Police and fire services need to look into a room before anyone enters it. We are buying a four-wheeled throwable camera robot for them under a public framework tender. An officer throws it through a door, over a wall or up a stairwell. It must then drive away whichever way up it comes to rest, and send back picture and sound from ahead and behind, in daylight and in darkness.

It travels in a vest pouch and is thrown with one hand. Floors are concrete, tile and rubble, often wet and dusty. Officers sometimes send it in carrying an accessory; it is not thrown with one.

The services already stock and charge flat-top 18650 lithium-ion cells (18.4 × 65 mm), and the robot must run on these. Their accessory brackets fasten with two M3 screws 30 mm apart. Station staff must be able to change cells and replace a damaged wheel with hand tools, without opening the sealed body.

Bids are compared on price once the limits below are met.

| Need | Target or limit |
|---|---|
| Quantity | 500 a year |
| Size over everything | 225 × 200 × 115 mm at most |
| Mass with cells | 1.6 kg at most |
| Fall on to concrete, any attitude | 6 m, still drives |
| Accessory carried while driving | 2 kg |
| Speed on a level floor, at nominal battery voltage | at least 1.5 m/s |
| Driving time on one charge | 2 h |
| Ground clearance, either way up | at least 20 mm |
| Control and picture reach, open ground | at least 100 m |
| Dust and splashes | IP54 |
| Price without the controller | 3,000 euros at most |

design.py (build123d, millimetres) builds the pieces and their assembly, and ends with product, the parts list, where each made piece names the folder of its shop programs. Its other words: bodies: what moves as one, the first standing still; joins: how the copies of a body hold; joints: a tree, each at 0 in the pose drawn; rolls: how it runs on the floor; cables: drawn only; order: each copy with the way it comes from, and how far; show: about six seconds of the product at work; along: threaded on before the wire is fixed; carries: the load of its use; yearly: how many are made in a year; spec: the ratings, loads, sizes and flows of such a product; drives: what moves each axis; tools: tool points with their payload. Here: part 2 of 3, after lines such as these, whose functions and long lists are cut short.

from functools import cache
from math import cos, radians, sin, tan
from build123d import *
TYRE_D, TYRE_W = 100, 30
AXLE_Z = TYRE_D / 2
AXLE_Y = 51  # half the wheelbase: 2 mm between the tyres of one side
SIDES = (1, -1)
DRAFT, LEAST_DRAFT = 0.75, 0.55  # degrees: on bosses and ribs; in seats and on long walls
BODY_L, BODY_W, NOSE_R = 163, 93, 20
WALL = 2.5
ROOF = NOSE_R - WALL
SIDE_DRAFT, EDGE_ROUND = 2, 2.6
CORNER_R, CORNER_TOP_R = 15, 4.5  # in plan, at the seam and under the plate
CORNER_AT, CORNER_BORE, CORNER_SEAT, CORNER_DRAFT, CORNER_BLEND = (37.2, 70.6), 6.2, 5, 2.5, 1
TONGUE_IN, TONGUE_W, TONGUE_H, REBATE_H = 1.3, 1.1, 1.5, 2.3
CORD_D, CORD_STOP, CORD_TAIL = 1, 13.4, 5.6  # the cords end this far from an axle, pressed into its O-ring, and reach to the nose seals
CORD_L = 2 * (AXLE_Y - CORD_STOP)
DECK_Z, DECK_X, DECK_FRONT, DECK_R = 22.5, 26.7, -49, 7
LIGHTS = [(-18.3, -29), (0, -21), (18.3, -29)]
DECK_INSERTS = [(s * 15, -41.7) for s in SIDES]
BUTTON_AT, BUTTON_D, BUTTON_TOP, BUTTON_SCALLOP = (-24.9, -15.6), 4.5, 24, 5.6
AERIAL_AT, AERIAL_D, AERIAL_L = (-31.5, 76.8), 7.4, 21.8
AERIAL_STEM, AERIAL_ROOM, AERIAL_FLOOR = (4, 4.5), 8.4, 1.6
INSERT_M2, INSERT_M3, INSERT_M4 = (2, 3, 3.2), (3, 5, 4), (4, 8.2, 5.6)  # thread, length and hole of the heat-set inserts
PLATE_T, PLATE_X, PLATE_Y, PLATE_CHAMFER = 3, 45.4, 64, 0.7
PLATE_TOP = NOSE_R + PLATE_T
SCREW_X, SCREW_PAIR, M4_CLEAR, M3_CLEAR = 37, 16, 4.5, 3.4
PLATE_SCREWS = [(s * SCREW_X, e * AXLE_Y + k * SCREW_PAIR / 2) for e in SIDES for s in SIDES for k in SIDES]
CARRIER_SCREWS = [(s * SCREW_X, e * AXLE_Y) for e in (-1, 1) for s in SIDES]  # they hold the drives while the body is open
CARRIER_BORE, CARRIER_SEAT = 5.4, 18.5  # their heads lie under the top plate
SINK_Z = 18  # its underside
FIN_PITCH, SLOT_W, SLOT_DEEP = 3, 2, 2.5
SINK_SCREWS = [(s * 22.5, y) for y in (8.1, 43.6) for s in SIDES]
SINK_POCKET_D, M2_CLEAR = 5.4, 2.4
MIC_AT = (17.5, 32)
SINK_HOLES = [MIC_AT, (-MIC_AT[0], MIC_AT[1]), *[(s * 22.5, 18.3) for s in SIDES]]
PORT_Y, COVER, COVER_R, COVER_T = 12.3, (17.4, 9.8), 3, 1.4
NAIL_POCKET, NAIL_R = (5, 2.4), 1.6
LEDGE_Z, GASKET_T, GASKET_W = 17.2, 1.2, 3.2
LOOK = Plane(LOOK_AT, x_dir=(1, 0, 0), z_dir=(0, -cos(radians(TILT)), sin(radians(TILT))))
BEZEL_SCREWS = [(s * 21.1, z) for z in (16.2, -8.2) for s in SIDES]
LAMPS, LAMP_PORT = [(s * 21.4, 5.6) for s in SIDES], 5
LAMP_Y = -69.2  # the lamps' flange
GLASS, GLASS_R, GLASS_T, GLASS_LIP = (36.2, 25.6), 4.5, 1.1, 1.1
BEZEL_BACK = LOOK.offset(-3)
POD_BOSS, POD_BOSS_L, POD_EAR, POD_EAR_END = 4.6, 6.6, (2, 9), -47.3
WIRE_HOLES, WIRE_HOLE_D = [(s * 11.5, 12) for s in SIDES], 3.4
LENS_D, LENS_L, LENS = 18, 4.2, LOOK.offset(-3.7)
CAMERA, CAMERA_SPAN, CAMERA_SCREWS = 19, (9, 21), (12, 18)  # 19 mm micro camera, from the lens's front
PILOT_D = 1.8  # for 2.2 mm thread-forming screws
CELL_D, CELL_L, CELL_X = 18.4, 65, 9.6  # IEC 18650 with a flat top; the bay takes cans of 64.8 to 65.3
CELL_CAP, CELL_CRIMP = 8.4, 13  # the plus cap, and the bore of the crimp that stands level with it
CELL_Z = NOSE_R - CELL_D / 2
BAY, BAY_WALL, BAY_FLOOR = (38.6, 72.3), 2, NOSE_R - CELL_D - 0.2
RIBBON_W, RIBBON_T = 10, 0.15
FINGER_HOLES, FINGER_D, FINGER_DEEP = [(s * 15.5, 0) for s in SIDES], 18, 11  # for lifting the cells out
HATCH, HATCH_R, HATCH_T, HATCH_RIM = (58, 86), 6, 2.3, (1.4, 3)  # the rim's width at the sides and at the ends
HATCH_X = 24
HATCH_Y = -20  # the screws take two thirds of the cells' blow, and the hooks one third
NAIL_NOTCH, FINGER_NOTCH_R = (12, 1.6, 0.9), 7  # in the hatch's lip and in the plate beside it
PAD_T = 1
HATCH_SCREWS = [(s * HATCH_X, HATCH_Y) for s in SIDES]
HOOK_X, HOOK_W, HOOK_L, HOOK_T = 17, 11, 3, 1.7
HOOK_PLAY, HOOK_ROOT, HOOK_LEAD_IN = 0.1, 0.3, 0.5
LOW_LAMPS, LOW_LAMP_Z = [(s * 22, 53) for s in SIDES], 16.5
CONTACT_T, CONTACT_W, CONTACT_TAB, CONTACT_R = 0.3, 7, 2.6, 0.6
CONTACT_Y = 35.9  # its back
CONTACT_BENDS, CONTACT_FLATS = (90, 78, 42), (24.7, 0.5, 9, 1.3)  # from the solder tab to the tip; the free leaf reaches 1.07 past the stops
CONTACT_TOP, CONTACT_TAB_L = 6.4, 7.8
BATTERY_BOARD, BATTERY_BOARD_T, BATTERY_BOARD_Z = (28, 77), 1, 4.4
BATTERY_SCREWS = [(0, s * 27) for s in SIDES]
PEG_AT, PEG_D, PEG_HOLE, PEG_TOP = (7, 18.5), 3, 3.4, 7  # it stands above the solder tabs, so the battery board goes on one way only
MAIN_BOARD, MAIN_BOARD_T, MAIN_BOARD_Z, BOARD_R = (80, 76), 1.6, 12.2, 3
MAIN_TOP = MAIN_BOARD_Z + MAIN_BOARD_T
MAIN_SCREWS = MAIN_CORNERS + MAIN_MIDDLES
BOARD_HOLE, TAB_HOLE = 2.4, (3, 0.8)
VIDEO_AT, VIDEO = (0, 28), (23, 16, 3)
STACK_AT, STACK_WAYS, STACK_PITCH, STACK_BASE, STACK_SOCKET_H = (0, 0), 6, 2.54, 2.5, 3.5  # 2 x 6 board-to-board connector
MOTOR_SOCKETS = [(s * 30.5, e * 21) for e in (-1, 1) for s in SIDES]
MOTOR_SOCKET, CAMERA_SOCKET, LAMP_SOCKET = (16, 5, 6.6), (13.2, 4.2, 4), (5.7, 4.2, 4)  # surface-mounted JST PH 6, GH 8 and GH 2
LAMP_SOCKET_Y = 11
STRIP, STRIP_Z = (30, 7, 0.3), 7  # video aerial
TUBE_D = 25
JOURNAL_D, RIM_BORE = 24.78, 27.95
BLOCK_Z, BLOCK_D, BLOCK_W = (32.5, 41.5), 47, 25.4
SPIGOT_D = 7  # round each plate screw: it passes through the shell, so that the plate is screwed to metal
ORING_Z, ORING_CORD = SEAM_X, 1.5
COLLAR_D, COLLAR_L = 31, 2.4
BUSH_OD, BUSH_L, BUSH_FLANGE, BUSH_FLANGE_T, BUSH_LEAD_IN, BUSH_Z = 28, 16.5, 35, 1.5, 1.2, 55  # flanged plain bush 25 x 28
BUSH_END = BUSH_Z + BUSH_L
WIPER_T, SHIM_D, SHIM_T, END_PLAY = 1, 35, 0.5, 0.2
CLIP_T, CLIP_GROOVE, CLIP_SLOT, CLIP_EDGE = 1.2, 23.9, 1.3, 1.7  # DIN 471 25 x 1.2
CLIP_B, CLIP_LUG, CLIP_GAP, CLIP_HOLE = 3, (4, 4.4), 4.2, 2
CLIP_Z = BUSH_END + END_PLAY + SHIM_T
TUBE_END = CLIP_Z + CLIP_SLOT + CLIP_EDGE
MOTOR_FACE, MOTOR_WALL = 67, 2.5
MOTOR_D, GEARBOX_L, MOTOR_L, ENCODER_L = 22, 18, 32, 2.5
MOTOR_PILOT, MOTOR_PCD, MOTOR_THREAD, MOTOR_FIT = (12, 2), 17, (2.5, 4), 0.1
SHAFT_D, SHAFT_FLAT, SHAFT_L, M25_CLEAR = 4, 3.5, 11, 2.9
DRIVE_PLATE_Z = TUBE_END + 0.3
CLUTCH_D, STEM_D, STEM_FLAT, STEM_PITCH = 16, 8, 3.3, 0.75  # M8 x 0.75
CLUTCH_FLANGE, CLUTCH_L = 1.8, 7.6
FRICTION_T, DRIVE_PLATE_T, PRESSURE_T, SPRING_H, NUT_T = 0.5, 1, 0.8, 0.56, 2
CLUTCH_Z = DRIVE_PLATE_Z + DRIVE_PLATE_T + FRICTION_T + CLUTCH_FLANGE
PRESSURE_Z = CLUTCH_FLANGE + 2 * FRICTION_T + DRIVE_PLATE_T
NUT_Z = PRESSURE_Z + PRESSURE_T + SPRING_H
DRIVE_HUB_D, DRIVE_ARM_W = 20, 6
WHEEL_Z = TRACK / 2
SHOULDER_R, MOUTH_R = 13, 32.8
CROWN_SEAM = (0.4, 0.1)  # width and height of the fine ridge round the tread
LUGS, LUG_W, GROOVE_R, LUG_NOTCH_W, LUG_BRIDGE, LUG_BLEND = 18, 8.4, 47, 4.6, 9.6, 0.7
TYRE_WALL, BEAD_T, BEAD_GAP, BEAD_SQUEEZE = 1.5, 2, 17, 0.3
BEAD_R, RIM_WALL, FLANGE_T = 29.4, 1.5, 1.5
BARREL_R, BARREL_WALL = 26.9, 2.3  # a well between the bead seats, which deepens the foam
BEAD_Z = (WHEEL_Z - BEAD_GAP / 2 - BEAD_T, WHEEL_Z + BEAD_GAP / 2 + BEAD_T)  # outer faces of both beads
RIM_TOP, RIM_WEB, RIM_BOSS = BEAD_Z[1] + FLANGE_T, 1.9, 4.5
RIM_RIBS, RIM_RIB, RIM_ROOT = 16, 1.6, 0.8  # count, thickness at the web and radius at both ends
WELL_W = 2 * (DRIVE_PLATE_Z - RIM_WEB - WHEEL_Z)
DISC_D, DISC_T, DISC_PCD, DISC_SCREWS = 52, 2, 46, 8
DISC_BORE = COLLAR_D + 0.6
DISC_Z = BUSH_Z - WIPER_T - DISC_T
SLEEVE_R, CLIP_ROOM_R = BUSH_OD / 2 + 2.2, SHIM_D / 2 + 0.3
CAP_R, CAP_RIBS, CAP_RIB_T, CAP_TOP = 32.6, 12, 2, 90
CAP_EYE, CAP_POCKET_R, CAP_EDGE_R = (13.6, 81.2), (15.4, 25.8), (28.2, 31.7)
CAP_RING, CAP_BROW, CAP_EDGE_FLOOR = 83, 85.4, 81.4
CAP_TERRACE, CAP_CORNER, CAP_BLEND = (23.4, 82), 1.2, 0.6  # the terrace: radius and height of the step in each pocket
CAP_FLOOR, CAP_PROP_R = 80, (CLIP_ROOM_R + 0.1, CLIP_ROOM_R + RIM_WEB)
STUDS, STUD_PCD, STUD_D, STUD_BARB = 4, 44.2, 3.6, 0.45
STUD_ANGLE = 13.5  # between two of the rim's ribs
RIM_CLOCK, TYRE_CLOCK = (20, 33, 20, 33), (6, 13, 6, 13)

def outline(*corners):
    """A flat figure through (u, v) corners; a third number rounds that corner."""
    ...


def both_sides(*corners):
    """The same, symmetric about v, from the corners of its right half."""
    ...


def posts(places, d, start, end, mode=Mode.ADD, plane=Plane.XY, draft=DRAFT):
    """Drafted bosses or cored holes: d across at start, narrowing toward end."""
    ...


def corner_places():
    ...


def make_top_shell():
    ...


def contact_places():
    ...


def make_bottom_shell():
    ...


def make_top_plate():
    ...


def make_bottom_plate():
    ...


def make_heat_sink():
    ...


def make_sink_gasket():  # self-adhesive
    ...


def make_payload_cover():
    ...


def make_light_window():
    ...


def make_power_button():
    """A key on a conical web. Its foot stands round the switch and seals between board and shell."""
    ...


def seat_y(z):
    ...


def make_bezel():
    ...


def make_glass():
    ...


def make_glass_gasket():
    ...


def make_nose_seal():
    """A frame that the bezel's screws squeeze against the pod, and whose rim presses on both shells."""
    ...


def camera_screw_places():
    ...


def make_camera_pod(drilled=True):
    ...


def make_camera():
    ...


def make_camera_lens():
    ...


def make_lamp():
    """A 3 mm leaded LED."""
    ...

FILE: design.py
# ---------------------------------------------------------------- Battery bay, boards and aerials

def make_hatch():
    """All that holds the cells in an upright landing, when they press on it with 1.2 kN."""
    edge, root = HATCH[1] / 2, HATCH[1] / 2 - HATCH_RIM[1]
    tip, top = edge + HOOK_L, -HOOK_PLAY
    with BuildPart() as hatch:
        with BuildSketch():
            RectangleRounded(*HATCH, HATCH_R)
        extrude(amount=PLATE_T)
        chamfer(hatch.edges().group_by(Axis.Z)[-1], PLATE_CHAMFER)
        extrude(hatch_pad_outline(0.2), amount=PLATE_T - HATCH_T, mode=Mode.SUBTRACT)
        extrude(nail_notch(), amount=NAIL_NOTCH[2], mode=Mode.SUBTRACT)
        with Locations(*HATCH_SCREWS):
            Hole(M4_CLEAR / 2)
        hook = outline((root, 1), (root, -HOOK_T), (tip, -HOOK_T), (tip, top - HOOK_LEAD_IN), (tip - HOOK_LEAD_IN, top), (edge, top, HOOK_ROOT), (edge, 1))
        for s in SIDES:
            extrude(Plane.YZ.offset(s * HOOK_X) * hook, amount=HOOK_W / 2, both=True)
    return hatch.part


def nail_notch():
    with BuildSketch() as notch:
        with Locations((0, -HATCH[1] / 2 - 2)):
            RectangleRounded(NAIL_NOTCH[0], 2 * (NAIL_NOTCH[1] + 2), NAIL_R)
    return notch.sketch


def hatch_pad_outline(gap=0.0):
    x, y = (size / 2 - rim - 0.2 + gap for size, rim in zip(HATCH, HATCH_RIM))
    boss = 3.3 - gap
    return both_sides((x, -y, 4), (x, HATCH_Y - boss, 2), (HATCH_X - boss, HATCH_Y - boss, 2.6), (HATCH_X - boss, HATCH_Y + boss, 2.6), (x, HATCH_Y + boss, 2), (x, y, 4))


def make_hatch_pad():  # seals the bay and presses the cells into their saddles
    with BuildPart() as pad:
        extrude(hatch_pad_outline(), amount=PAD_T)
    return pad.part


def make_cell():
    cap, crimp, moat = CELL_CAP / 2, CELL_CRIMP / 2, CELL_L - 1
    with BuildPart() as cell:
        revolve(Plane.XZ * outline((0, 0), (CELL_D / 2, 0, 0.8), (CELL_D / 2, CELL_L, 0.8), (crimp, CELL_L), (crimp, moat), (cap, moat), (cap, CELL_L, 0.4), (0, CELL_L)))
    return cell.part


def make_ribbon():
    """Stuck down in one finger scoop, it passes under both cells; its folded end in the other scoop pulls them out."""
    x, floor, step = CELL_X + CELL_D / 2 + RIBBON_T, BAY_FLOOR + RIBBON_T / 2, NOSE_R - FINGER_DEEP + RIBBON_T / 2
    with BuildPart() as ribbon:
        with BuildSketch(Plane.XZ):
            with BuildLine():
                FilletPolyline((-x - 3.6, step), (-x, step), (-x, floor), (x, floor), (x, NOSE_R - 1.5), (x + 2.5, NOSE_R - 1.5), (x + 2.5, step + 1), radius=0.8)
            trace(line_width=RIBBON_T)
        extrude(amount=RIBBON_W / 2, both=True)
    return ribbon.part


def make_cell_contact():
    """Lies with its back on z = 0, from the solder tab at x = 0; the leaf folds back over it."""
    with BuildPart() as contact:
        with BuildSketch(Plane.XZ):
            at, way = Vector(0, CONTACT_T / 2), 0
            for flat, bend in zip(CONTACT_FLATS, (*CONTACT_BENDS, 0)):
                with Locations(Location(at, way)):
                    Rectangle(flat, CONTACT_T, align=(Align.MIN, Align.CENTER))
                at += Vector(flat, 0).rotate(Axis.Z, way)
                if bend:
                    with BuildLine(mode=Mode.PRIVATE):
                        arcs = [JernArc(at + Vector(0, k * CONTACT_T / 2).rotate(Axis.Z, way), Vector(1, 0).rotate(Axis.Z, way), CONTACT_R + CONTACT_T * (k < 0), bend) for k in SIDES]
                        ends = [Line(arcs[0] @ k, arcs[1] @ k) for k in (0, 1)]
                    make_face([edge for curve in arcs + ends for edge in curve.edges()])
                    at, way = ends[1] @ 0.5, way + bend
        extrude(amount=CONTACT_W / 2, both=True)
        with Locations(*[(CONTACT_TAB_L / 2, s * (CONTACT_W + CONTACT_TAB) / 2) for s in SIDES]):
            Box(CONTACT_TAB_L, CONTACT_W, 1, mode=Mode.SUBTRACT)
    return contact.part


def tab_places():
    return [(x, y - CONTACT_T / 2 * y / CONTACT_Y) for x, y in contact_places()]


def make_battery_board():
    with BuildPart() as board:
        with BuildSketch():
            RectangleRounded(*BATTERY_BOARD, BOARD_R)
            with Locations(*BATTERY_SCREWS):
                Circle(BOARD_HOLE / 2, mode=Mode.SUBTRACT)
            with Locations(PEG_AT):
                Circle(PEG_HOLE / 2, mode=Mode.SUBTRACT)
            with Locations(*tab_places()):
                SlotOverall(*TAB_HOLE, mode=Mode.SUBTRACT)
        extrude(amount=BATTERY_BOARD_T)
    return board.part


def make_main_board():
    with BuildPart() as board:
        with BuildSketch():
            RectangleRounded(*MAIN_BOARD, BOARD_R)
            with Locations(*MAIN_SCREWS):
                Circle(BOARD_HOLE / 2, mode=Mode.SUBTRACT)
        extrude(amount=MAIN_BOARD_T)
    return board.part


def make_slab(width, depth, height):
    with BuildPart() as slab:
        with BuildSketch():
            RectangleRounded(width, depth, 0.8)
        extrude(amount=height)
    return slab.part


def make_ring(outer, inner, height, edge=0.0):
    with BuildPart() as ring:
        with BuildSketch():
            Circle(outer / 2)
            if inner:
                Circle(inner / 2, mode=Mode.SUBTRACT)
        extrude(amount=height)
        if edge:
            chamfer(ring.edges().filter_by(GeomType.CIRCLE), edge)
    return ring.part


def make_insert(d, length, hole):
    """A heat-set brass insert, without the knurl that melts into the hole's wall."""
    with BuildPart() as insert:
        with BuildSketch():
            Circle(hole / 2)
            Circle(d / 2, mode=Mode.SUBTRACT)
        extrude(amount=-length)
    return insert.part


def plug_outline(width, depth):
    """A plug's section, with the rib that keys it."""
    x, y = width / 2 - 0.8, depth / 2 - 0.7
    return both_sides((x, -y), (x, y - 0.5), (x / 3, y - 0.5), (x / 3, y))


def make_socket(width, depth, height):
    with BuildPart() as socket:
        Box(width, depth, height, align=(Align.CENTER, Align.CENTER, Align.MIN))
        extrude(Pos(Z=1) * plug_outline(width, depth), amount=height, mode=Mode.SUBTRACT)
    return socket.part


def make_plug(width, depth, height):
    with BuildPart() as plug:
        extrude(Pos(Z=1) * plug_outline(width + 0.04, depth + 0.04), amount=height - 1)  # tight in its socket
        with Locations((0, 0, height)):
            Box(width - 0.6, depth - 0.6, 1.4, align=(Align.CENTER, Align.CENTER, Align.MIN))
    return plug.part


def make_stack_header():
    with BuildPart() as header:
        Box(2 * STACK_PITCH, STACK_WAYS * STACK_PITCH, STACK_BASE, align=(Align.CENTER, Align.CENTER, Align.MIN))
        with GridLocations(STACK_PITCH, STACK_PITCH, 2, STACK_WAYS):
            Box(0.64, 0.64, STACK_BASE + 3.4, align=(Align.CENTER, Align.CENTER, Align.MIN))
    return header.part


def make_stack_socket():
    with BuildPart() as socket:
        with BuildSketch():
            Rectangle(2 * STACK_PITCH, STACK_WAYS * STACK_PITCH)
            with GridLocations(STACK_PITCH, STACK_PITCH, 2, STACK_WAYS):
                Rectangle(0.7, 0.7, mode=Mode.SUBTRACT)
        extrude(amount=STACK_SOCKET_H)
    return socket.part


def make_aerial():
    r, (stem_d, stem_l) = AERIAL_D / 2, AERIAL_STEM
    with BuildPart() as aerial:
        revolve(Plane.XZ * outline((0, stem_l), (stem_d / 2, stem_l, 0.6), (stem_d / 2, -AERIAL_FLOOR), (r - 0.7, -AERIAL_FLOOR), (r - 0.7, -2), (r, -2.6), (r, -AERIAL_L, r - 0.3), (0, -AERIAL_L)))
    return aerial.part


def make_cord(before, arc=0, after=0):
    """Seam cord as it lies: straight along y, through arc degrees round a corner, and straight again."""
    r = CORNER_R - TONGUE_IN - TONGUE_W / 2
    with BuildPart() as cord:
        with BuildSketch(Plane.XZ) as section:
            with Locations((r, 0)):
                Circle(CORD_D / 2)
        extrude(amount=before)
        if arc:
            revolve(Plane.XZ * section.sketch_local, revolution_arc=arc)
        if after:
            extrude(Rot(Z=arc) * Plane.XZ.location * section.sketch_local, amount=-after)
    return cord.part


# ---------------------------------------------------------------- Drive

def ring_places(d, count, start=0.0):
    return [(d / 2 * cos(radians(start + 360 * k / count)), d / 2 * sin(radians(start + 360 * k / count))) for k in range(count)]


SPIGOTS = [(s * SCREW_PAIR / 2, SCREW_X) for s in SIDES]
MOTOR_HOLES = ring_places(MOTOR_PCD, 4, 45)
DISC_HOLES = ring_places(DISC_PCD, DISC_SCREWS)
DRIVE_HOLES = DISC_HOLES[::2]
STUD_PLACES = ring_places(STUD_PCD, STUDS, STUD_ANGLE)
LEAD_IN = 0.4


def carrier_skin():
    """Radius and station of the carrier's turned outside, from the tube's end to the block's inner face."""
    r, journal, groove, collar, block = TUBE_D / 2, JOURNAL_D / 2, CLIP_GROOVE / 2, COLLAR_D / 2, BLOCK_D / 2
    foot = BUSH_Z - COLLAR_L
    return [(journal - LEAD_IN, TUBE_END), (journal, TUBE_END - LEAD_IN), (journal, CLIP_Z + CLIP_SLOT), (groove, CLIP_Z + CLIP_SLOT), (groove, CLIP_Z), (journal, CLIP_Z),
            (journal, BUSH_Z), (collar - LEAD_IN, BUSH_Z), (collar, BUSH_Z - LEAD_IN), (collar, foot), (r, foot),
            (r, BLOCK_Z[1]), (block, BLOCK_Z[1]), (block, BLOCK_Z[0])]


def carrier_bore():
    """The same inside: the motor's bore, its end wall, and the well for its screws and the clutch."""
    r, pilot, wall = (MOTOR_D + MOTOR_FIT) / 2, (MOTOR_PILOT[0] + MOTOR_FIT) / 2, MOTOR_FACE + MOTOR_WALL
    return [(r + LEAD_IN, BLOCK_Z[0]), (r, BLOCK_Z[0] + LEAD_IN), (r, MOTOR_FACE), (pilot, MOTOR_FACE), (pilot, wall), (r, wall), (r, TUBE_END)]


def make_carrier():
    with BuildPart() as carrier:
        revolve(Plane.XZ * outline(*carrier_skin(), *carrier_bore()))
        with BuildSketch(Plane.XY.offset(BLOCK_Z[0])):
            Circle(BLOCK_D)
            Rectangle(BLOCK_W, 2 * ROOF, mode=Mode.SUBTRACT)
        extrude(amount=BLOCK_Z[1] - BLOCK_Z[0], mode=Mode.SUBTRACT)
        for s in SIDES:
            posts(SPIGOTS, SPIGOT_D, s * ROOF, s * NOSE_R, plane=Plane.XZ, draft=0)
        posts(MOTOR_HOLES, M25_CLEAR, MOTOR_FACE, MOTOR_FACE + MOTOR_WALL, Mode.SUBTRACT, draft=0)
        posts(SPIGOTS, 4, -NOSE_R, NOSE_R, Mode.SUBTRACT, Plane.XZ, 0)  # M4, from both plates into the bore
        posts([(0, SCREW_X)], 2.5, -ROOF, ROOF, Mode.SUBTRACT, Plane.XZ, 0)  # M2.5, from the top shell; it fits either way up
    return carrier.part


def make_gearmotor():
    r, end = MOTOR_D / 2, -GEARBOX_L - MOTOR_L
    with BuildPart() as motor:
        revolve(Plane.XZ * outline((SHAFT_D / 2 + 0.03, MOTOR_PILOT[1]), (MOTOR_PILOT[0] / 2, MOTOR_PILOT[1]), (MOTOR_PILOT[0] / 2, 0), (r - LEAD_IN, 0), (r, -LEAD_IN), (r, -GEARBOX_L),
                                   (r - 0.3, -GEARBOX_L), (r - 0.3, -GEARBOX_L - 0.6), (r - 0.05, -GEARBOX_L - 0.6), (r - 0.05, end, 0.5), (r - 0.8, end), (r - 0.8, end - ENCODER_L, 0.6),
                                   (0, end - ENCODER_L), (0, -6), (SHAFT_D / 2 + 0.03, -6)))
        posts(MOTOR_HOLES, MOTOR_THREAD[0], 0, -MOTOR_THREAD[1], Mode.SUBTRACT, draft=0)
    return motor.part


def make_gearmotor_shaft():
    with BuildPart() as shaft:
        revolve(Plane.XZ * outline((0, -6), (SHAFT_D / 2, -6), (SHAFT_D / 2, SHAFT_L - LEAD_IN), (SHAFT_D / 2 - LEAD_IN, SHAFT_L), (0, SHAFT_L)))
        with Locations((SHAFT_FLAT, 0, SHAFT_L)):
            Box(SHAFT_D, SHAFT_D, 2 * (SHAFT_L - MOTOR_PILOT[1] - 0.3), mode=Mode.SUBTRACT)
    return shaft.part


def make_bush():
    """The underside of its flange lies on z = 0."""
    with BuildPart() as bush:
        with Locations((0, 0, BUSH_FLANGE_T - BUSH_L)):
            Cylinder(BUSH_OD / 2, BUSH_L, align=(Align.CENTER, Align.CENTER, Align.MIN))
        chamfer(bush.edges().filter_by(GeomType.CIRCLE).sort_by(Axis.Z)[0], BUSH_LEAD_IN, BUSH_LEAD_IN * tan(radians(30)), reference=bush.faces().filter_by(GeomType.CYLINDER)[0])
        Cylinder(BUSH_FLANGE / 2, BUSH_FLANGE_T, align=(Align.CENTER, Align.CENTER, Align.MIN))
        Cylinder(TUBE_D / 2, 3 * BUSH_L, mode=Mode.SUBTRACT)
        rims = bush.edges().filter_by(GeomType.CIRCLE).group_by(Axis.Z)[-1].sort_by(SortBy.RADIUS)
        chamfer(rims[0], 0.3 * BUSH_FLANGE_T)
        fillet(rims[-1], 0.2 * BUSH_FLANGE_T)
    return bush.part


def make_wiper():  # rubs on the carrier's collar and keeps grit out of the bush
    return make_ring(BUSH_FLANGE, COLLAR_D - 0.4, WIPER_T)


def make_circlip():
    inner, (lug_w, lug_h) = CLIP_GROOVE / 2, CLIP_LUG
    across = (CLIP_GAP + lug_w) / 2
    with BuildPart() as clip:
        with BuildSketch():
            with Locations((0, 0.2 * CLIP_B)):
                Circle(inner + 0.8 * CLIP_B)
            Rectangle(CLIP_GAP + 2 * lug_w, inner + lug_h, align=(Align.CENTER, Align.MAX))
            Circle(inner + lug_h, mode=Mode.INTERSECT)
            Circle(inner, mode=Mode.SUBTRACT)
            Rectangle(CLIP_GAP, 2 * inner, align=(Align.CENTER, Align.MAX), mode=Mode.SUBTRACT)
            with Locations(*[(s * across, -inner - CLIP_HOLE + 0.2) for s in SIDES]):
                Circle(CLIP_HOLE / 2, mode=Mode.SUBTRACT)
        extrude(amount=CLIP_T)
    return clip.part


def flatted(d, flat):
    """A round with one flat, at that distance from its middle."""
    with BuildSketch() as figure:
        Circle(d / 2)
        with Locations((flat + d / 2, 0)):
            Rectangle(d, d, mode=Mode.SUBTRACT)
    return figure.sketch


HUB_BORE, HUB_FLAT = SHAFT_D + 0.04, SHAFT_FLAT - SHAFT_D / 2 + 0.02  # slides on the motor's D shaft
STEM_FLAT_Z, STEM_THREAD_Z = PRESSURE_Z - 0.3, PRESSURE_Z + 0.3


def make_clutch_hub():
    r, flange = STEM_D / 2, CLUTCH_D / 2
    with BuildPart() as hub:
        revolve(Plane.XZ * outline((0, 0), (flange, 0), (flange, CLUTCH_FLANGE), (r, CLUTCH_FLANGE), (r, CLUTCH_L - 0.5), (r - 0.5, CLUTCH_L), (0, CLUTCH_L)))
        extrude(flatted(HUB_BORE, HUB_FLAT), amount=CLUTCH_L, mode=Mode.SUBTRACT)
        with Locations((STEM_FLAT + r, 0, STEM_FLAT_Z)):
            Box(STEM_D, STEM_D, STEM_D, align=(Align.CENTER, Align.CENTER, Align.MIN), mode=Mode.SUBTRACT)  # keys the pressure washer
    return hub.part


def make_drive_plate():
    with BuildPart() as plate:
        with BuildSketch() as star:
            Circle(DRIVE_HUB_D / 2)
            with PolarLocations(0, 2, angular_range=180):
                SlotCenterToCenter(DISC_PCD, DRIVE_ARM_W)
            fillet([v for v in star.vertices() if Vector(v).length < DRIVE_HUB_D / 2 + 1 and abs(v.X * v.Y) > 1], 2)
        extrude(amount=DRIVE_PLATE_T)
        Hole(STEM_D / 2 + 0.15)
        with Locations(*DRIVE_HOLES):
            Hole(M2_CLEAR / 2)
    return plate.part


def make_pressure_washer():
    with BuildPart() as washer:
        with BuildSketch():
            Circle(CLUTCH_D / 2 + 0.5)
            add(flatted(STEM_D + 0.2, STEM_FLAT + 0.1), mode=Mode.SUBTRACT)
        extrude(amount=PRESSURE_T)
    return washer.part


def make_disc_spring():  # DIN 2093 C 16, 0.9 high when free
    r, bore, t = CLUTCH_D / 2, STEM_D / 2 + 0.1, 0.4
    with BuildPart() as spring:
        revolve(Plane.XZ * outline((r, 0), (r, t), (bore, SPRING_H + 0.1), (bore, SPRING_H + 0.1 - t)))
    return spring.part


def make_clutch_nut():
    with BuildPart() as nut:
        with BuildSketch():
            RegularPolygon(5, 6, major_radius=False)
            Circle(STEM_D / 2, mode=Mode.SUBTRACT)
        extrude(amount=NUT_T)
    return nut.part


def make_oring():
    with BuildPart() as ring:
        Torus((TUBE_D + ORING_CORD) / 2, ORING_CORD / 2)
    return ring.part


# ---------------------------------------------------------------- Wheel

def tyre_room(bottom):
    """The section of the tyre's hollow, down to that radius between the beads."""
    half, low, r = TYRE_W / 2 - TYRE_WALL, MOUTH_R + TYRE_WALL, TYRE_D / 2 - TYRE_WALL
    with BuildSketch() as room:
        add(outline((low - 3, -half), (r, -half, SHOULDER_R - TYRE_WALL), (r, half, SHOULDER_R - TYRE_WALL), (low - 3, half)))
        add(outline((low, -TYRE_W), (GROOVE_R - TYRE_WALL, -TYRE_W), (GROOVE_R - TYRE_WALL, TYRE_W), (low, TYRE_W)), mode=Mode.INTERSECT)
        fillet(room.vertices().group_by(Axis.X)[0], 1.5)
        add(outline((bottom, -BEAD_GAP / 2), (low + 1, -BEAD_GAP / 2), (low + 1, BEAD_GAP / 2), (bottom, BEAD_GAP / 2)))
    return room.sketch


def make_tyre():
    (seam_w, seam_h), half, bead = CROWN_SEAM, TYRE_W / 2, BEAD_GAP / 2 + BEAD_T
    r = TYRE_D / 2 - seam_h
    side = [(BEAD_R, bead), (MOUTH_R, bead), (MOUTH_R, half, 3.6), (r, half, SHOULDER_R)]
    with BuildPart() as notch:  # one in each end of each lug
        floor, mouth = (GROOVE_R - 0.3, LUG_NOTCH_W / 2 - 0.3), (r + 1, LUG_NOTCH_W / 2 + 0.2)
        extrude(Pos(Z=LUG_BRIDGE / 2) * outline((floor[0], -floor[1]), (mouth[0], -mouth[1]), mouth, floor), amount=half)
        fillet([e for e in notch.edges() if e.center().X < r and e.center().Z < TYRE_W / 2], LUG_BLEND)
        mirror(about=Plane.XY)
    with BuildPart() as tread:
        with BuildSketch(Plane.XY.offset(-half)) as grooves:  # right across
            Circle(r + 1)
            Circle(GROOVE_R, mode=Mode.SUBTRACT)
            with PolarLocations(0, LUGS):
                add(outline((GROOVE_R - 1, -LUG_W / 2 - 0.5), (r + 2, -LUG_W / 2 + 0.3), (r + 2, LUG_W / 2 - 0.3), (GROOVE_R - 1, LUG_W / 2 + 0.5)), mode=Mode.SUBTRACT)
            fillet([v for v in grooves.vertices() if Vector(v).length < r], LUG_BLEND)
        extrude(amount=TYRE_W)
        with PolarLocations(0, LUGS):
            add(notch.part)
    with BuildPart() as tyre:
        with BuildSketch(Plane.XZ):
            add(outline(*side, *[(c[0], -c[1], *c[2:]) for c in reversed(side)]))
            add(tyre_room(BEAD_R - 1), mode=Mode.SUBTRACT)
        revolve()
        add(tread.part, mode=Mode.SUBTRACT)
        with BuildSketch():
            Circle(r)
            add(grooves.sketch_local, mode=Mode.SUBTRACT)
            offset(amount=seam_h)
            Circle(GROOVE_R - TYRE_WALL / 2, mode=Mode.SUBTRACT)
        extrude(amount=seam_w / 2, both=True)
    return tyre.part


def make_foam_insert():
    """Expanded polypropylene of 200 g/l (2 MPa at 25%, 3 at 50%, 9.6 at 75%), 18.6 deep. It fills the tyre, and presses both beads against rim and rim ring."""
    bead, well, shoulder = BEAD_GAP / 2 + BEAD_SQUEEZE, WELL_W / 2, MOUTH_R + TYRE_WALL
    half = [(BARREL_R, well), (BEAD_R, well), (BEAD_R, bead), (shoulder + 1, bead)]
    with BuildPart() as insert:
        with BuildSketch(Plane.XZ):
            add(tyre_room(BEAD_R))
            add(outline(*[(r, -z) for r, z in half], *half[::-1]))
        revolve()
    return insert.part


def rim_cells():
    """The plan of the hollows between the rim's sleeve, barrel, ribs and screw bosses, at their floor."""
    barrel, boss = BARREL_R - BARREL_WALL - 0.1, RIM_BOSS / 2 + 0.15
    with BuildSketch() as cells:
        Circle(barrel)
        Circle(SLEEVE_R + 0.1, mode=Mode.SUBTRACT)
        with PolarLocations(barrel / 2, RIM_RIBS):
            Rectangle(barrel + 1, RIM_RIB, mode=Mode.SUBTRACT)
        with PolarLocations(DISC_PCD / 2, DISC_SCREWS):
            SlotCenterPoint((boss, 0), (0, 0), 2 * boss, mode=Mode.SUBTRACT)
        fillet([v for v in cells.vertices() if not DISC_PCD / 2 - 1 < Vector(v).length < barrel - 0.01], RIM_ROOT)
    return cells.sketch


def make_rim(bore=RIM_BORE):
    """The bush's bore is moulded small, and then turned together with the seat of its flange."""
    inner, web, slope = BEAD_Z[0], DRIVE_PLATE_Z - RIM_WEB, 0.2
    seat, room, step, face = bore / 2, BEAD_R - RIM_WALL, CLIP_ROOM_R + RIM_WEB, BUSH_Z + BUSH_FLANGE_T
    with BuildPart() as rim:
        revolve(Plane.XZ * outline((seat + slope * (bore < RIM_BORE), inner), (seat, BUSH_END), (CLIP_ROOM_R, BUSH_END), (CLIP_ROOM_R + 0.1, DRIVE_PLATE_Z), (room - 0.1, DRIVE_PLATE_Z, 0.5), (room, RIM_TOP),
                                   (MOUTH_R - 0.3, RIM_TOP), (MOUTH_R - 0.3, BEAD_Z[1]), (BEAD_R, BEAD_Z[1]), (BEAD_R - 0.05, web + LEAD_IN), (BEAD_R - 0.05 - LEAD_IN, web),
                                   (BARREL_R, web, 0.4), (BARREL_R - slope, inner + LEAD_IN), (BARREL_R - slope - LEAD_IN, inner)))
        with BuildPart(mode=Mode.SUBTRACT):
            extrude(Pos(Z=web) * rim_cells(), amount=web - inner, dir=(0, 0, -1), taper=-LEAST_DRAFT)
            revolve(Plane.XZ * outline((0, web), (step, web), (step - 0.1, BUSH_END - RIM_WEB, 1), (0, BUSH_END - RIM_WEB)), mode=Mode.SUBTRACT)
        if bore == RIM_BORE:
            revolve(Plane.XZ * outline((0, inner), (CLIP_ROOM_R, inner), (CLIP_ROOM_R, face), (seat + LEAD_IN, face), (seat, face + LEAD_IN), (0, face + LEAD_IN)), mode=Mode.SUBTRACT)
        posts(DISC_HOLES, PILOT_D, inner, inner + 7.5, Mode.SUBTRACT, draft=0)
        posts(DRIVE_HOLES, PILOT_D, DRIVE_PLATE_Z, DRIVE_PLATE_Z - 6.5, Mode.SUBTRACT, draft=0)
        posts(STUD_PLACES, STUD_D + 0.1, DRIVE_PLATE_Z, web - 1, Mode.SUBTRACT, draft=0)
    return rim.part


def make_rim_ring():
    bore, pocket, outer, floor = BUSH_FLANGE / 2 + 0.15, DISC_D / 2 + 0.15, MOUTH_R - 0.2, DISC_Z + DISC_T
    pilot, lip = BARREL_R - 0.1, WHEEL_Z - WELL_W / 2
    seat = [(BEAD_R, BEAD_Z[0]), (BEAD_R - 0.05, lip - LEAD_IN), (BEAD_R - 0.05 - LEAD_IN, lip), (pilot + 0.05 + LEAD_IN, lip), (pilot + 0.05, lip - LEAD_IN), (pilot, BEAD_Z[0])]  # centres the inner bead on the barrel
    with BuildPart() as ring:
        revolve(Plane.XZ * outline((bore, floor), (pocket, floor), (pocket + 0.1, DISC_Z + 0.3, 0.5), (outer - 0.1, DISC_Z + 0.3, 2.6), (outer, BEAD_Z[0]), *seat, (bore, BEAD_Z[0])))
        posts(DISC_HOLES, M2_CLEAR, DISC_Z, BEAD_Z[0], Mode.SUBTRACT, draft=0)
    return ring.part


DISC_SINK = 4.4  # countersink for the 2.2 mm screws


def make_carbon_disc():
    with BuildPart() as disc:
        add(make_ring(DISC_D, DISC_BORE, DISC_T))
        with Locations(*[(*at, DISC_T) for at in DISC_HOLES]):
            CounterSinkHole(M2_CLEAR / 2, DISC_SINK / 2, counter_sink_angle=90)
    return disc.part


def cap_pockets(radii, start, corner):
    """A ring of pockets between the cap's ribs."""
    with BuildSketch() as pockets:
        Circle(radii[1])
        Circle(radii[0], mode=Mode.SUBTRACT)
        with PolarLocations(CAP_R / 2, CAP_RIBS, start):
            Rectangle(CAP_R, CAP_RIB_T, mode=Mode.SUBTRACT)
        fillet(pockets.vertices(), corner)
    return pockets.sketch

def make_hub_cap():
    (eye_r, eye_z), (near, far) = CAP_EYE, CAP_POCKET_R
    skirt, web, r = BEAD_R - RIM_WALL - 0.15, DRIVE_PLATE_Z - RIM_WEB, STUD_D / 2
    with BuildPart() as prop:  # takes a landing on the cap to the rim's sleeve, astride the drive plate's arms
        revolve(Plane.XZ * outline((CAP_PROP_R[0], RIM_TOP), (CAP_PROP_R[1], RIM_TOP), (CAP_PROP_R[1] - 0.1, DRIVE_PLATE_Z), (CAP_PROP_R[0] + 0.1, DRIVE_PLATE_Z)))
        with Locations((0, 0, DRIVE_PLATE_Z)):
            with PolarLocations(0, 2, angular_range=180):
                Box(DISC_PCD, DRIVE_ARM_W + 1, 2 * DRIVE_PLATE_T + 0.4, mode=Mode.SUBTRACT)
    with BuildPart() as cap:
        revolve(Plane.XZ * outline((0, eye_z), (eye_r, eye_z, 0.6), (eye_r + 0.4, CAP_RING, 0.7), (near + 1.3, CAP_RING, 0.9), (near + 1.9, CAP_TOP + 2, 3), (far - 2, CAP_TOP - 1.8, 8), (far + 1.2, CAP_BROW, 2),
                                   (CAP_EDGE_R[0] + 1, CAP_BROW - 0.6, 3), (CAP_R, CAP_BROW - 3.2, 1.5), (CAP_R, RIM_TOP), (skirt, RIM_TOP), (skirt - 0.1, RIM_TOP - 2.5), (skirt - 1.4, RIM_TOP - 2.5),
                                   (skirt - 1.6, RIM_TOP), (eye_r - 0.6, RIM_TOP), (eye_r - 1.4, eye_z - 1.7), (0, eye_z - 1.7)))
        for radii, start, floor, blend in ((CAP_POCKET_R, 0, CAP_TERRACE[1], CAP_BLEND), (CAP_EDGE_R, 180 / CAP_RIBS, CAP_EDGE_FLOOR, CAP_BLEND / 2)):
            extrude(Pos(Z=floor) * cap_pockets(radii, start, CAP_CORNER), amount=CAP_TOP - CAP_FLOOR, taper=-1, mode=Mode.SUBTRACT)
            fillet(cap.edges(Select.NEW), blend)
        extrude(Pos(Z=CAP_TERRACE[1]) * cap_pockets((near, CAP_TERRACE[0]), 0, CAP_CORNER), amount=CAP_FLOOR - CAP_TERRACE[1], dir=(0, 0, 1), taper=1, mode=Mode.SUBTRACT)
        stud = Plane.XZ * outline((0, RIM_TOP), (r, RIM_TOP), (r, web), (r + STUD_BARB, web), (r + STUD_BARB, web - 0.3), (r - 0.7, web - 2.4), (0, web - 2.4))
        for x, y in STUD_PLACES:
            revolve(Pos(x, y) * stud, Axis((x, y, 0), (0, 0, 1)))
        add(prop.part)
    return cap.part


# ---------------------------------------------------------------- Screws

def hexagon(across):
    with BuildSketch() as socket:
        RegularPolygon(across / 2, 6, major_radius=False)
    return socket.sketch


def cross(across):
    with BuildSketch() as recess:
        Rectangle(across, across / 4)
        Rectangle(across / 4, across)
    return recess.sketch


def six_lobes(across):  # ISO 10664
    flute = 0.175 * across
    with BuildSketch() as socket:
        Circle(across / 2)
        with PolarLocations(0.36 * across + flute, 6):
            Circle(flute, mode=Mode.SUBTRACT)
        fillet(socket.vertices().filter_by(lambda v: Vector(v).length > 0.49 * across), 0.07 * across)
    return socket.sketch


def make_screw(d, length, head, socket, tip=None):
    """head: the corners of its section above the bearing face; socket: the plan of its recess."""
    tip = tip or (0.39 * d, 0.12 * d)
    top = max(c[1] for c in head)
    with BuildPart() as screw:
        revolve(Plane.XZ * outline((0, -length), (tip[0], -length), (d / 2, tip[1] - length), *head, (0, top)))
        extrude(Pos(Z=top) * socket, amount=-0.35 * d, mode=Mode.SUBTRACT)
    return screw.part


def make_button_screw(d, length):  # ISO 7380
    r, k, key = {4: (3.8, 2.2, 2.5), 2.5: (2.35, 1.4, 1.5)}[d]
    return make_screw(d, length, [(d / 2, 0), (r, 0), (r, 0.15 * k), (0.8 * r, 0.75 * k, r), (0.42 * r, k)], hexagon(key))


def make_cap_screw(length):  # ISO 4762 M3
    return make_screw(3, length, [(1.5, 0), (2.75, 0), (2.75, 2.7), (2.5, 3)], hexagon(2.5))


def make_pan_screw(length):  # ISO 7045 M2
    return make_screw(2, length, [(1, 0), (2, 0), (2, 1.6, 0.9)], cross(2))


def make_tapping_screw(length):
    return make_screw(2.2, length, [(1.1, 0), (2.1, 0), (2.1, 1.83, 0.9)], cross(2.1), (0.2, 1.76))


def make_torx_screw(length, sunk=False):
    """A 2.2 mm thread-forming screw for plastics, with a T6 socket."""
    return make_screw(2.2, length, [(1.1, -1.1), (DISC_SINK / 2, 0)] if sunk else [(1.1, 0), (2, 0), (2, 1.5, 0.6)], six_lobes(1.75), (0.8, 0.6))


# ---------------------------------------------------------------- Places

BODY = Pos(Z=AXLE_Z)
OVER = Rot(180, 0, 0)
UNDER = BODY * OVER
BOTH = (BODY, UNDER)  # top and bottom; front and rear camera
CORNERS = [(s, e) for e in (-1, 1) for s in SIDES]
WHEELS = ["front left", "front right", "rear left", "rear right"]
AXLES = [Plane((0, e * AXLE_Y, AXLE_Z), x_dir=(0, s, 0), z_dir=(s, 0, 0)).location for s, e in CORNERS]
RIMS = [axle * Rot(Z=clock) for axle, clock in zip(AXLES, RIM_CLOCK)]
CLUTCHES = [wheel * Pos(Z=CLUTCH_Z) * OVER for wheel in RIMS]
TO_NOSE = Rot(90, 0, 0)  # turns z toward -y
BATTERY_TOP = BATTERY_BOARD_Z + BATTERY_BOARD_T
MOTOR_JACKS = [BODY * Pos(*at, MAIN_BOARD_Z) * OVER for at in MOTOR_SOCKETS]
CAMERA_JACKS = [BODY * Rot(Z=turn) * Pos(0, CAMERA_SOCKET[2] - MAIN_BOARD[1] / 2, MAIN_BOARD_Z - CAMERA_SOCKET[1] / 2) * TO_NOSE for turn in (0, 180)]
LAMP_JACKS = [BODY * Pos(s * (BATTERY_BOARD[0] / 2 - LAMP_SOCKET[2]), LAMP_SOCKET_Y, BATTERY_TOP + LAMP_SOCKET[1] / 2) * Rot(Z=s * 90) * TO_NOSE for s in SIDES]
CORD_Z = (TONGUE_H + REBATE_H) / 2
CORNER_CENTRE = (BODY_W / 2 - CORNER_R, BODY_L / 2 - CORNER_R)
STRIP_X = BODY_W / 2 - WALL - STRIP_Z * tan(radians(SIDE_DRAFT)) - 0.03
MIC_D, MIC_H = 6, 2.7

if __name__ == "__main__":
    plate_screw, hatch_screw, motor_screw = make_button_screw(4, 12), make_button_screw(4, 8), make_button_screw(2.5, 6)
    corner_screw, pan_screw = make_cap_screw(10), make_pan_screw(4)
    board_screw, bezel_screw, disc_screw = make_tapping_screw(6), make_torx_screw(8), make_torx_screw(10, sunk=True)
    insert_m2, insert_m3, insert_m4 = make_insert(*INSERT_M2), make_insert(*INSERT_M3), make_insert(*INSERT_M4)
    light_window, bezel, glass, glass_gasket, nose_seal, pod = make_light_window(), make_bezel(), make_glass(), make_glass_gasket(), make_nose_seal(), make_camera_pod()
    camera, lens, lamp, cell, contact = make_camera(), make_camera_lens(), make_lamp(), make_cell(), make_cell_contact()
    side_cord, corner_cord = make_cord(CORD_L), make_cord(CORNER_CENTRE[1] - AXLE_Y - CORD_STOP, 90, CORD_TAIL)
    motor_socket, camera_socket, lamp_socket = (make_socket(*size) for size in (MOTOR_SOCKET, CAMERA_SOCKET, LAMP_SOCKET))
    motor_plug, camera_plug, lamp_plug = (make_plug(*size) for size in (MOTOR_SOCKET, CAMERA_SOCKET, LAMP_SOCKET))
    carrier, gearmotor, shaft, oring = make_carrier(), make_gearmotor(), make_gearmotor_shaft(), make_oring()
    bush, wiper, shim, circlip = make_bush(), make_wiper(), make_ring(SHIM_D, TUBE_D + 0.1, SHIM_T), make_circlip()
    clutch_hub, drive_plate, pressure_washer, disc_spring, clutch_nut = make_clutch_hub(), make_drive_plate(), make_pressure_washer(), make_disc_spring(), make_clutch_nut()
    friction_washer = make_ring(CLUTCH_D, STEM_D + 0.2, FRICTION_T)
    tyre, foam, rim, rim_ring, disc, cap = make_tyre(), make_foam_insert(), make_rim(), make_rim_ring(), make_carbon_disc(), make_hub_cap()

    assembly = Compound(children=[
        UNDER * make_bottom_shell(),  # Bottom shell-1
        BODY * make_top_shell(),  # Top shell-1
        BODY * Pos(Z=NOSE_R) * make_top_plate(),  # Top plate-1
        UNDER * Pos(Z=NOSE_R) * make_bottom_plate(),  # Bottom plate-1
        *[side * Pos(*at, PLATE_TOP) * plate_screw for side in BOTH for at in PLATE_SCREWS],  # Plate screw
        *[BODY * Pos(*at, CORNER_SEAT) * corner_screw for at in corner_places()],  # Corner screw
        *[UNDER * Pos(*at) * OVER * insert_m3 for at in corner_places()],  # Insert M3
        *[BODY * Pos(*at, DECK_Z) * insert_m3 for at in DECK_INSERTS],  # Insert M3
        *[BODY * Rot(Z=turn) * Pos(CORNER_CENTRE[0], CORD_L / 2, CORD_Z) * side_cord for turn in (0, 180)],  # Side cord
        *[BODY * Pos(s * CORNER_CENTRE[0], e * CORNER_CENTRE[1], CORD_Z) * turn * corner_cord for s, e, turn in ((1, 1, Rot()), (-1, -1, Rot(Z=180)), (1, -1, OVER), (-1, 1, Rot(Y=180)))],  # Corner cord
        BODY * Pos(Z=SINK_Z) * make_heat_sink(),  # Heat sink-1
        BODY * Pos(Z=LEDGE_Z) * make_sink_gasket(),  # Sink gasket-1
        *[BODY * Pos(*at, SINK_Z) * insert_m2 for at in SINK_SCREWS],  # Insert M2
        *[BODY * Pos(*at, DECK_Z - SLOT_DEEP) * pan_screw for at in SINK_SCREWS],  # Sink screw
        BODY * Pos(Z=DECK_Z - COVER_T) * make_payload_cover(),  # Payload cover-1
        *[BODY * Pos(*at, DECK_Z) * light_window for at in LIGHTS],  # Light window
        BODY * Pos(*BUTTON_AT) * make_power_button(),  # Power button-1
        BODY * bezel,  # Front bezel-1
        UNDER * bezel,  # Rear bezel-1
        *[end * Pos(x, seat_y(z), z) * TO_NOSE * bezel_screw for end in BOTH for x, z in BEZEL_SCREWS],  # Bezel screw
        *[end * BEZEL_BACK.location * glass for end in BOTH],  # Glass
        *[end * BEZEL_BACK.offset(GLASS_T).location * glass_gasket for end in BOTH],  # Glass gasket
        *[end * nose_seal for end in BOTH],  # Nose seal
        *[end * pod for end in BOTH],  # Camera pod
        *[end * LENS.location * camera for end in BOTH],  # Camera
        *[end * LENS.location * lens for end in BOTH],  # Camera lens
        *[end * Pos(at) * Rot(Y=s * 90) * Pos(Z=CAMERA / 2 + POD_EAR[0] - 0.1) * pan_screw for end in BOTH for s in SIDES for at in camera_screw_places()],  # Camera screw
        *[end * Pos(x, LAMP_Y, z) * TO_NOSE * Rot(Z=90) * lamp for end in BOTH for x, z in LAMPS],  # Infrared lamp
        *[UNDER * Pos(*at, LOW_LAMP_Z) * lamp for at in LOW_LAMPS],  # Infrared lamp
        BODY * Pos(*AERIAL_AT) * make_aerial(),  # Control aerial-1
        BODY * Pos(STRIP_X, 0, STRIP_Z) * Rot(Y=-90 - SIDE_DRAFT) * Rot(Z=90) * make_slab(*STRIP),  # Video aerial-1
        BODY * Pos(Z=MAIN_BOARD_Z) * make_main_board(),  # Main board-1
        *[BODY * Pos(*at, MAIN_BOARD_Z) * OVER * board_screw for at in MAIN_SCREWS],  # Board screw
        BODY * Pos(*VIDEO_AT, MAIN_TOP) * make_slab(*VIDEO),  # Video transmitter-1
        BODY * Pos(*VIDEO_AT, MAIN_TOP + VIDEO[2]) * make_slab(VIDEO[0] - 1, VIDEO[1] - 1, 1.5),  # Thermal pad-1
        BODY * Pos(*MIC_AT, MAIN_TOP) * make_ring(MIC_D, 0, MIC_H, 0.3),  # Microphone-1
        BODY * Pos(*MIC_AT, MAIN_TOP + MIC_H) * make_ring(MIC_D, 2.5, 2),  # Microphone vent-1
        BODY * Pos(*SINK_HOLES[1], SINK_Z) * OVER * make_ring(MIC_D, 0, 0.3),  # Pressure vent-1
        BODY * Pos(*STACK_AT, MAIN_BOARD_Z - STACK_SOCKET_H) * make_stack_socket(),  # Stack socket-1
        *[jack * motor_socket for jack in MOTOR_JACKS],  # Motor socket
        *[jack * motor_plug for jack in MOTOR_JACKS],  # Motor plug
        *[jack * camera_socket for jack in CAMERA_JACKS],  # Camera socket
        *[jack * camera_plug for jack in CAMERA_JACKS],  # Camera plug
        BODY * Pos(Z=BATTERY_BOARD_Z) * make_battery_board(),  # Battery board-1
        *[BODY * Pos(*at, BATTERY_TOP) * board_screw for at in BATTERY_SCREWS],  # Board screw
        BODY * Pos(*STACK_AT, BATTERY_TOP) * make_stack_header(),  # Stack header-1
        *[jack * lamp_socket for jack in LAMP_JACKS],  # Lamp socket
        *[jack * lamp_plug for jack in LAMP_JACKS],  # Lamp plug
        *[BODY * Plane((x, y, CONTACT_TOP), x_dir=(0, 0, -1), z_dir=(0, -y, 0)).location * contact for x, y in contact_places()],  # Cell contact
        *[BODY * Pos(s * CELL_X, s * CELL_L / 2, -CELL_Z) * Rot(X=s * 90) * cell for s in SIDES],  # Cell
        UNDER * make_ribbon(),  # Pull ribbon-1
        UNDER * Pos(Z=NOSE_R) * make_hatch(),  # Hatch-1
        UNDER * Pos(Z=PLATE_TOP - HATCH_T - PAD_T) * make_hatch_pad(),  # Hatch pad-1
        *[UNDER * Pos(*at, NOSE_R) * insert_m4 for at in HATCH_SCREWS],  # Insert M4
        *[UNDER * Pos(*at, PLATE_TOP) * hatch_screw for at in HATCH_SCREWS],  # Hatch screw
        *[axle * carrier for axle in AXLES],  # Carrier
        *[BODY * Pos(*at, CARRIER_SEAT) * motor_screw for at in CARRIER_SCREWS],  # Carrier screw
        *[axle * Pos(Z=ORING_Z) * oring for axle in AXLES],  # O-ring
        *[axle * Pos(Z=MOTOR_FACE) * gearmotor for axle in AXLES],  # Gearmotor
        *[wheel * Pos(Z=MOTOR_FACE) * shaft for wheel in RIMS],  # Gearmotor shaft
        *[axle * Pos(*at, MOTOR_FACE + MOTOR_WALL) * motor_screw for axle in AXLES for at in MOTOR_HOLES],  # Motor screw
        *[wheel * Pos(Z=BUSH_Z + BUSH_FLANGE_T) * OVER * bush for wheel in RIMS],  # Wheel bush
        *[wheel * Pos(Z=BUSH_Z - WIPER_T) * wiper for wheel in RIMS],  # Felt wiper
        *[axle * Pos(Z=CLIP_Z - SHIM_T) * shim for axle in AXLES],  # Shim ring
        *[axle * Pos(Z=CLIP_Z) * circlip for axle in AXLES],  # Circlip
        *[clutch * clutch_hub for clutch in CLUTCHES],  # Clutch hub
        *[clutch * Pos(Z=z) * friction_washer for clutch in CLUTCHES for z in (CLUTCH_FLANGE, PRESSURE_Z - FRICTION_T)],  # Friction washer
        *[wheel * Pos(Z=DRIVE_PLATE_Z) * drive_plate for wheel in RIMS],  # Drive plate
        *[clutch * Pos(Z=PRESSURE_Z) * pressure_washer for clutch in CLUTCHES],  # Pressure washer
        *[clutch * Pos(Z=PRESSURE_Z + PRESSURE_T) * disc_spring for clutch in CLUTCHES],  # Disc spring
        *[clutch * Pos(Z=NUT_Z) * clutch_nut for clutch in CLUTCHES],  # Clutch nut
        *[wheel * Pos(*at, DRIVE_PLATE_Z + DRIVE_PLATE_T) * board_screw for wheel in RIMS for at in DRIVE_HOLES],  # Drive screw
        *[wheel * rim for wheel in RIMS],  # Rim
        *[wheel * rim_ring for wheel in RIMS],  # Rim ring
        *[wheel * Pos(Z=DISC_Z + DISC_T) * OVER * disc for wheel in RIMS],  # Carbon disc
        *[wheel * Pos(*at, DISC_Z) * OVER * disc_screw for wheel in RIMS for at in DISC_HOLES],  # Disc screw
        *[wheel * Pos(Z=WHEEL_Z) * foam for wheel in RIMS],  # Foam insert
        *[axle * Pos(Z=WHEEL_Z) * Rot(Z=clock) * tyre for axle, clock in zip(AXLES, TYRE_CLOCK)],  # Tyre
        *[wheel * cap for wheel in RIMS],  # Hub cap
    ])


# ---------------------------------------------------------------- Product

def copies(name, count, group=1):
    """The names of the group-th run of count copies."""
    return [f"{name}-{(group - 1) * count + k + 1}" for k in range(count)]


def made(material, finish, folder, **more):
    return {"folder": folder, "material": material, "finish": finish, **more}


def bought(name, material, finish, grams, **more):
    return {"bought": name, "material": material, "finish": finish, "grams": grams, **more}


def thread(d, pitch, start, end, male=False):
    return {"male": male, "d": d, "pitch": pitch, "from": list(start), "to": list(end)}


def put(names, way=None, travel=30, **more):
    step = {"put": [names] if isinstance(names, str) else names, **more}
    return {**step, "from": list(way), "travel": travel} if way else step


def lead(d, finish, *points):
    """A cable through (point, direction) pairs, from the middle of the body."""
    return {"d": d, "finish": finish, "through": [["body", [p[0], p[1], p[2] + AXLE_Z], list(way)] for p, way in points]}


def wheel_copies(n):
    single = ["Rim", "Rim ring", "Carbon disc", "Foam insert", "Tyre", "Hub cap", "Wheel bush", "Felt wiper", "Gearmotor shaft", "Clutch hub", "Drive plate", "Pressure washer", "Disc spring", "Clutch nut"]
    return [f"{name}-{n}" for name in single] + copies("Friction washer", 2, n) + copies("Drive screw", 4, n) + copies("Disc screw", DISC_SCREWS, n)


def drive_steps(n, side):
    out, inward, washers = (side, 0, 0), (-side, 0, 0), copies("Friction washer", 2, n)
    return [
        {"group": f"wheel {n}", "steps": [
            put(f"Tyre-{n}"), *[put(f"{name}-{n}", out) for name in ("Foam insert", "Rim")],
            *[put(f"{name}-{n}", inward) for name in ("Wheel bush", "Rim ring", "Felt wiper", "Carbon disc")], put(copies("Disc screw", DISC_SCREWS, n), inward)]},
        {"group": f"clutch {n}", "steps": [
            put(f"Clutch hub-{n}"), *[put(name, inward, 10) for name in (washers[0], f"Drive plate-{n}", washers[1], f"Pressure washer-{n}", f"Disc spring-{n}", f"Clutch nut-{n}")]]},
        {"group": f"drive {n}", "steps": [put(f"Carrier-{n}"), put(f"O-ring-{n}", out, 35), put([f"Gearmotor-{n}", f"Gearmotor shaft-{n}"], inward, 50), put(copies("Motor screw", 4, n), out)]}]


def wheel_steps(n, side):
    """A wheel goes on and comes off from outside, with the body shut and its motor screwed fast."""
    return [put(names, (side, 0, 0), 35) for names in (f"@wheel {n}", f"Shim ring-{n}", f"Circlip-{n}", f"@clutch {n}", copies("Drive screw", 4, n), f"Hub cap-{n}")]


def camera_steps(n, flip, bezel):
    ahead, back, look = (0, -flip, 0), (0, flip, 0), (0, -flip * LOOK.z_dir.Y, -flip * LOOK.z_dir.Z)
    screws = copies("Camera screw", 4, n)
    return [
        {"group": f"bezel {n}", "steps": [put(bezel), put(copies("Infrared lamp", 2, n), back), put(f"Glass gasket-{n}", back), put(f"Glass-{n}", back)]},
        {"group": f"camera {n}", "steps": [
            put(f"Camera pod-{n}"), put([f"Camera-{n}", f"Camera lens-{n}"], look), put(screws[:2], (1, 0, 0), 10), put(screws[2:], (-1, 0, 0), 10),
            put(f"Nose seal-{n}", ahead), put(f"@bezel {n}", ahead), put(copies("Bezel screw", 4, n), ahead)]}]


def lamp_wires(side, end):
    """Red and black wire of one lamp in a bezel: across the pod's well, through its floor and on to the camera's plug.
    A loop behind the camera lets the bezel come forward for a change of glass."""
    wires = []
    for colour, k in (("red", 1), ("black", -1)):
        hole, plug, behind = WIRE_HOLES[0][0] + 0.5 * k, 3.7 + 0.6 * k, -42.6 + 0.5 * k
        points = [((LAMPS[0][0] - 0.3, LAMP_Y + 3.7, LAMPS[0][1] + 1.25 * k), (-1, 0.1, 0.6)), ((hole + 3.6, -63.8, 9.6 + 0.9 * k), (-1, 0.4, 0.7)), ((hole, -59, WIRE_HOLES[0][1] + 0.3 * k), (0, 1, 0))]
        if end < 0:
            points += [((hole, -49, 12), (0, 1, -0.2)), ((hole + 0.3, behind, 3), DOWN)]
        else:
            points = [((x, y, -z), (a, b, -c)) for (x, y, z), (a, b, c) in points]
            points += [((hole, -49, -11.5), (0, 1, 0.2)), ((hole + 1.6, behind, 1), UP), ((hole - 1, behind, 3.6), (-1, 0, 0)), ((hole - 3.4, behind, 1), DOWN)]
        points += [(((hole + plug) / 2 - (end > 0) * 1.8, behind, -8), (-1, 0, 0)), ((plug, behind - 0.6, 3), UP), ((plug, -PLUG_Y, PLUG_Z), (0, 1, 0))]
        wires.append(lead(0.7, f"{colour} plastic", *[((side * x, -end * y, z), (side * a, -end * b, c)) for (x, y, z), (a, b, c) in points]))
    return wires


def motor_wires(side, end, x, y):
    """From the back of one gearmotor round the battery bay to its plug: both power wires and the encoder's four-core lead."""
    wires = []
    for d, finish, pin, k in ((1.1, "black plastic", 5, 1), (1.1, "red plastic", 3, 0), (1.6, "grey rubber", -2, -1.3)):
        pin, k = side * end * pin, side * end * k  # all four plugs are wired alike
        z = 4.6 - 1.3 * k
        wires.append(lead(d, finish, ((side * 15.8, end * 41.6, z), (0, -end, 0)), ((side * 21.5, end * (35.2 + 0.8 * k), z - 0.5), (side, -end * 0.5, -0.25)),
                          ((x + side * (pin - 1), y + end * 6.5, -1.9 - 0.3 * k), (side * 0.3, -end, -0.1)), ((x + side * pin, y, MAIN_BOARD_Z - MOTOR_SOCKET[2] - 1.4), UP)))
    return wires


CORDS = copies("Side cord", 2) + copies("Corner cord", 4)
UP, DOWN = (0, 0, 1), (0, 0, -1)
PLUG_Y, PLUG_Z = MAIN_BOARD[1] / 2 + 1.4, MAIN_BOARD_Z - CAMERA_SOCKET[1] / 2
OVER_RIB = -3  # the height at which a lead crosses a rib of the bay
CONTROL_FEED, VIDEO_FEED = (-27, 33), (16.2, VIDEO_AT[1] - 2.5)  # coaxial sockets under the main board
GREY, RUBBER_GREY, CARBON = "#b9bab2 plastic", "#c3c6be plastic", "#3c3d44 plastic"
GEARMOTOR = "planetary gear motor 22 mm with Hall encoder, 7.2 V, 1.6 A, 27:1, 325 rpm, 0.27 N m"
CAMERA_UNIT = "day and night micro camera 19 x 19, 150 x 120 degrees, 5 V 0.6 W"
RATED, PEAK, RPM = 0.27, 0.33, 325  # 8,800 rpm and 7.8 mN m an ampere, x 27 x 0.8, at 1.6 A and at the bridges' limit of 2 A

product = {
    "name": "Sigyn throwable camera robot",
    "yearly": 500,
    "pieces": {
        "Top shell": made("PC", GREY, "top_shell"),
        "Bottom shell": made("PC", GREY, "bottom_shell"),
        "Top plate": made("phenolic laminate", CARBON, "top_plate"),
        "Bottom plate": made("phenolic laminate", CARBON, "bottom_plate"),
        "Heat sink": made("aluminium 6061-T6", "#77787c anodised aluminium", "heat_sink"),
        "Sink gasket": made("foam", "black foam", "sink_gasket"),
        "Payload cover": made("TPE", RUBBER_GREY, "payload_cover"),
        "Light window": made("PC", "#f1f3f8 plastic", "light_window"),  # clear, with a frosted face that looks white
        "Power button": made("TPE", RUBBER_GREY, "power_button"),
        "Front bezel": made("PC", "#5f5f60 plastic", "bezel"),
        "Rear bezel": made("PC", GREY, "bezel"),
        "Glass gasket": made("foam", "black foam", "glass_gasket"),
        "Nose seal": made("silicone", "black rubber", "nose_seal"),
        "Camera pod": made("PC", "black plastic", "camera_pod"),
        "Main board": made("FR4", "green", "main_board"),
        "Battery board": made("FR4", "green", "battery_board"),
        "Cell contact": made("phosphor bronze", "nickel", "cell_contact", flexible=True),
        "Hatch": made("aluminium 6061-T6", "#3c3d44 anodised aluminium", "hatch"),
        "Hatch pad": made("foam", "black foam", "hatch_pad"),
        "Carrier": made("aluminium 7075-T6", "#6d6c66 anodised aluminium", "carrier"),
        "Felt wiper": made("felt", "grey felt", "felt_wiper"),
        "Clutch hub": made("stainless steel 303", "stainless steel", "clutch_hub", threads=[thread(STEM_D, STEM_PITCH, (0, 0, CLUTCH_L), (0, 0, STEM_THREAD_Z), True)]),
        "Drive plate": made("stainless steel 304", "stainless steel", "drive_plate"),
        "Pressure washer": made("stainless steel 304", "stainless steel", "pressure_washer"),
        "Rim": made("PA6-GF30", "#8d8f8a plastic", "rim"),
        "Rim ring": made("PA6", RUBBER_GREY, "rim_ring"),
        "Carbon disc": made("phenolic laminate", "#1e1e21 plastic", "carbon_disc"),
        "Foam insert": made("foam", "dark grey foam", "foam_insert"),
        "Tyre": made("rubber NR", RUBBER_GREY, "tyre"),
        "Hub cap": made("TPU", RUBBER_GREY, "hub_cap"),
        "Gearmotor": bought(GEARMOTOR, "steel and zinc", "steel", 78, threads=[thread(MOTOR_THREAD[0], 0.45, (*at, 0), (*at, -MOTOR_THREAD[1])) for at in MOTOR_HOLES]),
        "Gearmotor shaft": bought(GEARMOTOR, "steel C45", "steel", 2),
        "Wheel bush": bought("flanged plain bush 25 x 28 x 16.5, flange 35, plastic", "filled pa6 with solid lubricant", "dark grey plastic", 3.74),  # bears 22 kN at rest
        "Shim ring": bought("shim ring 25 x 35 x 0.5, steel, DIN 988", "steel strip, cold rolled", "steel", 1.85),
        "Circlip": bought("shaft circlip DIN 471 25 x 1.2, groove 23.9 x 1.3", "spring steel", "blackened spring steel", 1.84),
        "Friction washer": bought("fibre friction washer 16 x 8.2 x 0.5", "phenolic laminate", "brown plastic", 0.1),
        "Disc spring": bought("disc spring DIN 2093 C, 16 x 8.2 x 0.4, 154 N", "spring steel 51CrV4", "phosphated, dark grey", 0.47, flexible=True),
        "Clutch nut": bought("thin panel nut M8x0.75, hexagon 10, 2 thick, brass", "brass", "nickel", 0.69, threads=[thread(STEM_D, STEM_PITCH, (0, 0, 0), (0, 0, NUT_T))]),
        "O-ring": {"bought": "ORING 25x1.5"},
        "Side cord": bought("EPDM sealing cord 1 mm, 75 long", "rubber EPDM", "black rubber", 0.07),
        "Corner cord": bought("EPDM sealing cord 1 mm, 28 long", "rubber EPDM", "black rubber", 0.03),
        "Glass": bought("toughened cover glass 36.2 x 25.6 x 1.1", "glass", "clear", 2.5),
        "Camera": bought(CAMERA_UNIT, "ABS", "#2b2b2d plastic", 8, threads=[thread(2, 0.4, (s * CAMERA / 2, 0, -back), (s * (CAMERA / 2 - 3), 0, -back)) for s in SIDES for back in CAMERA_SCREWS]),
        "Camera lens": bought(CAMERA_UNIT, "glass", "#0c0e0c paint", 1),
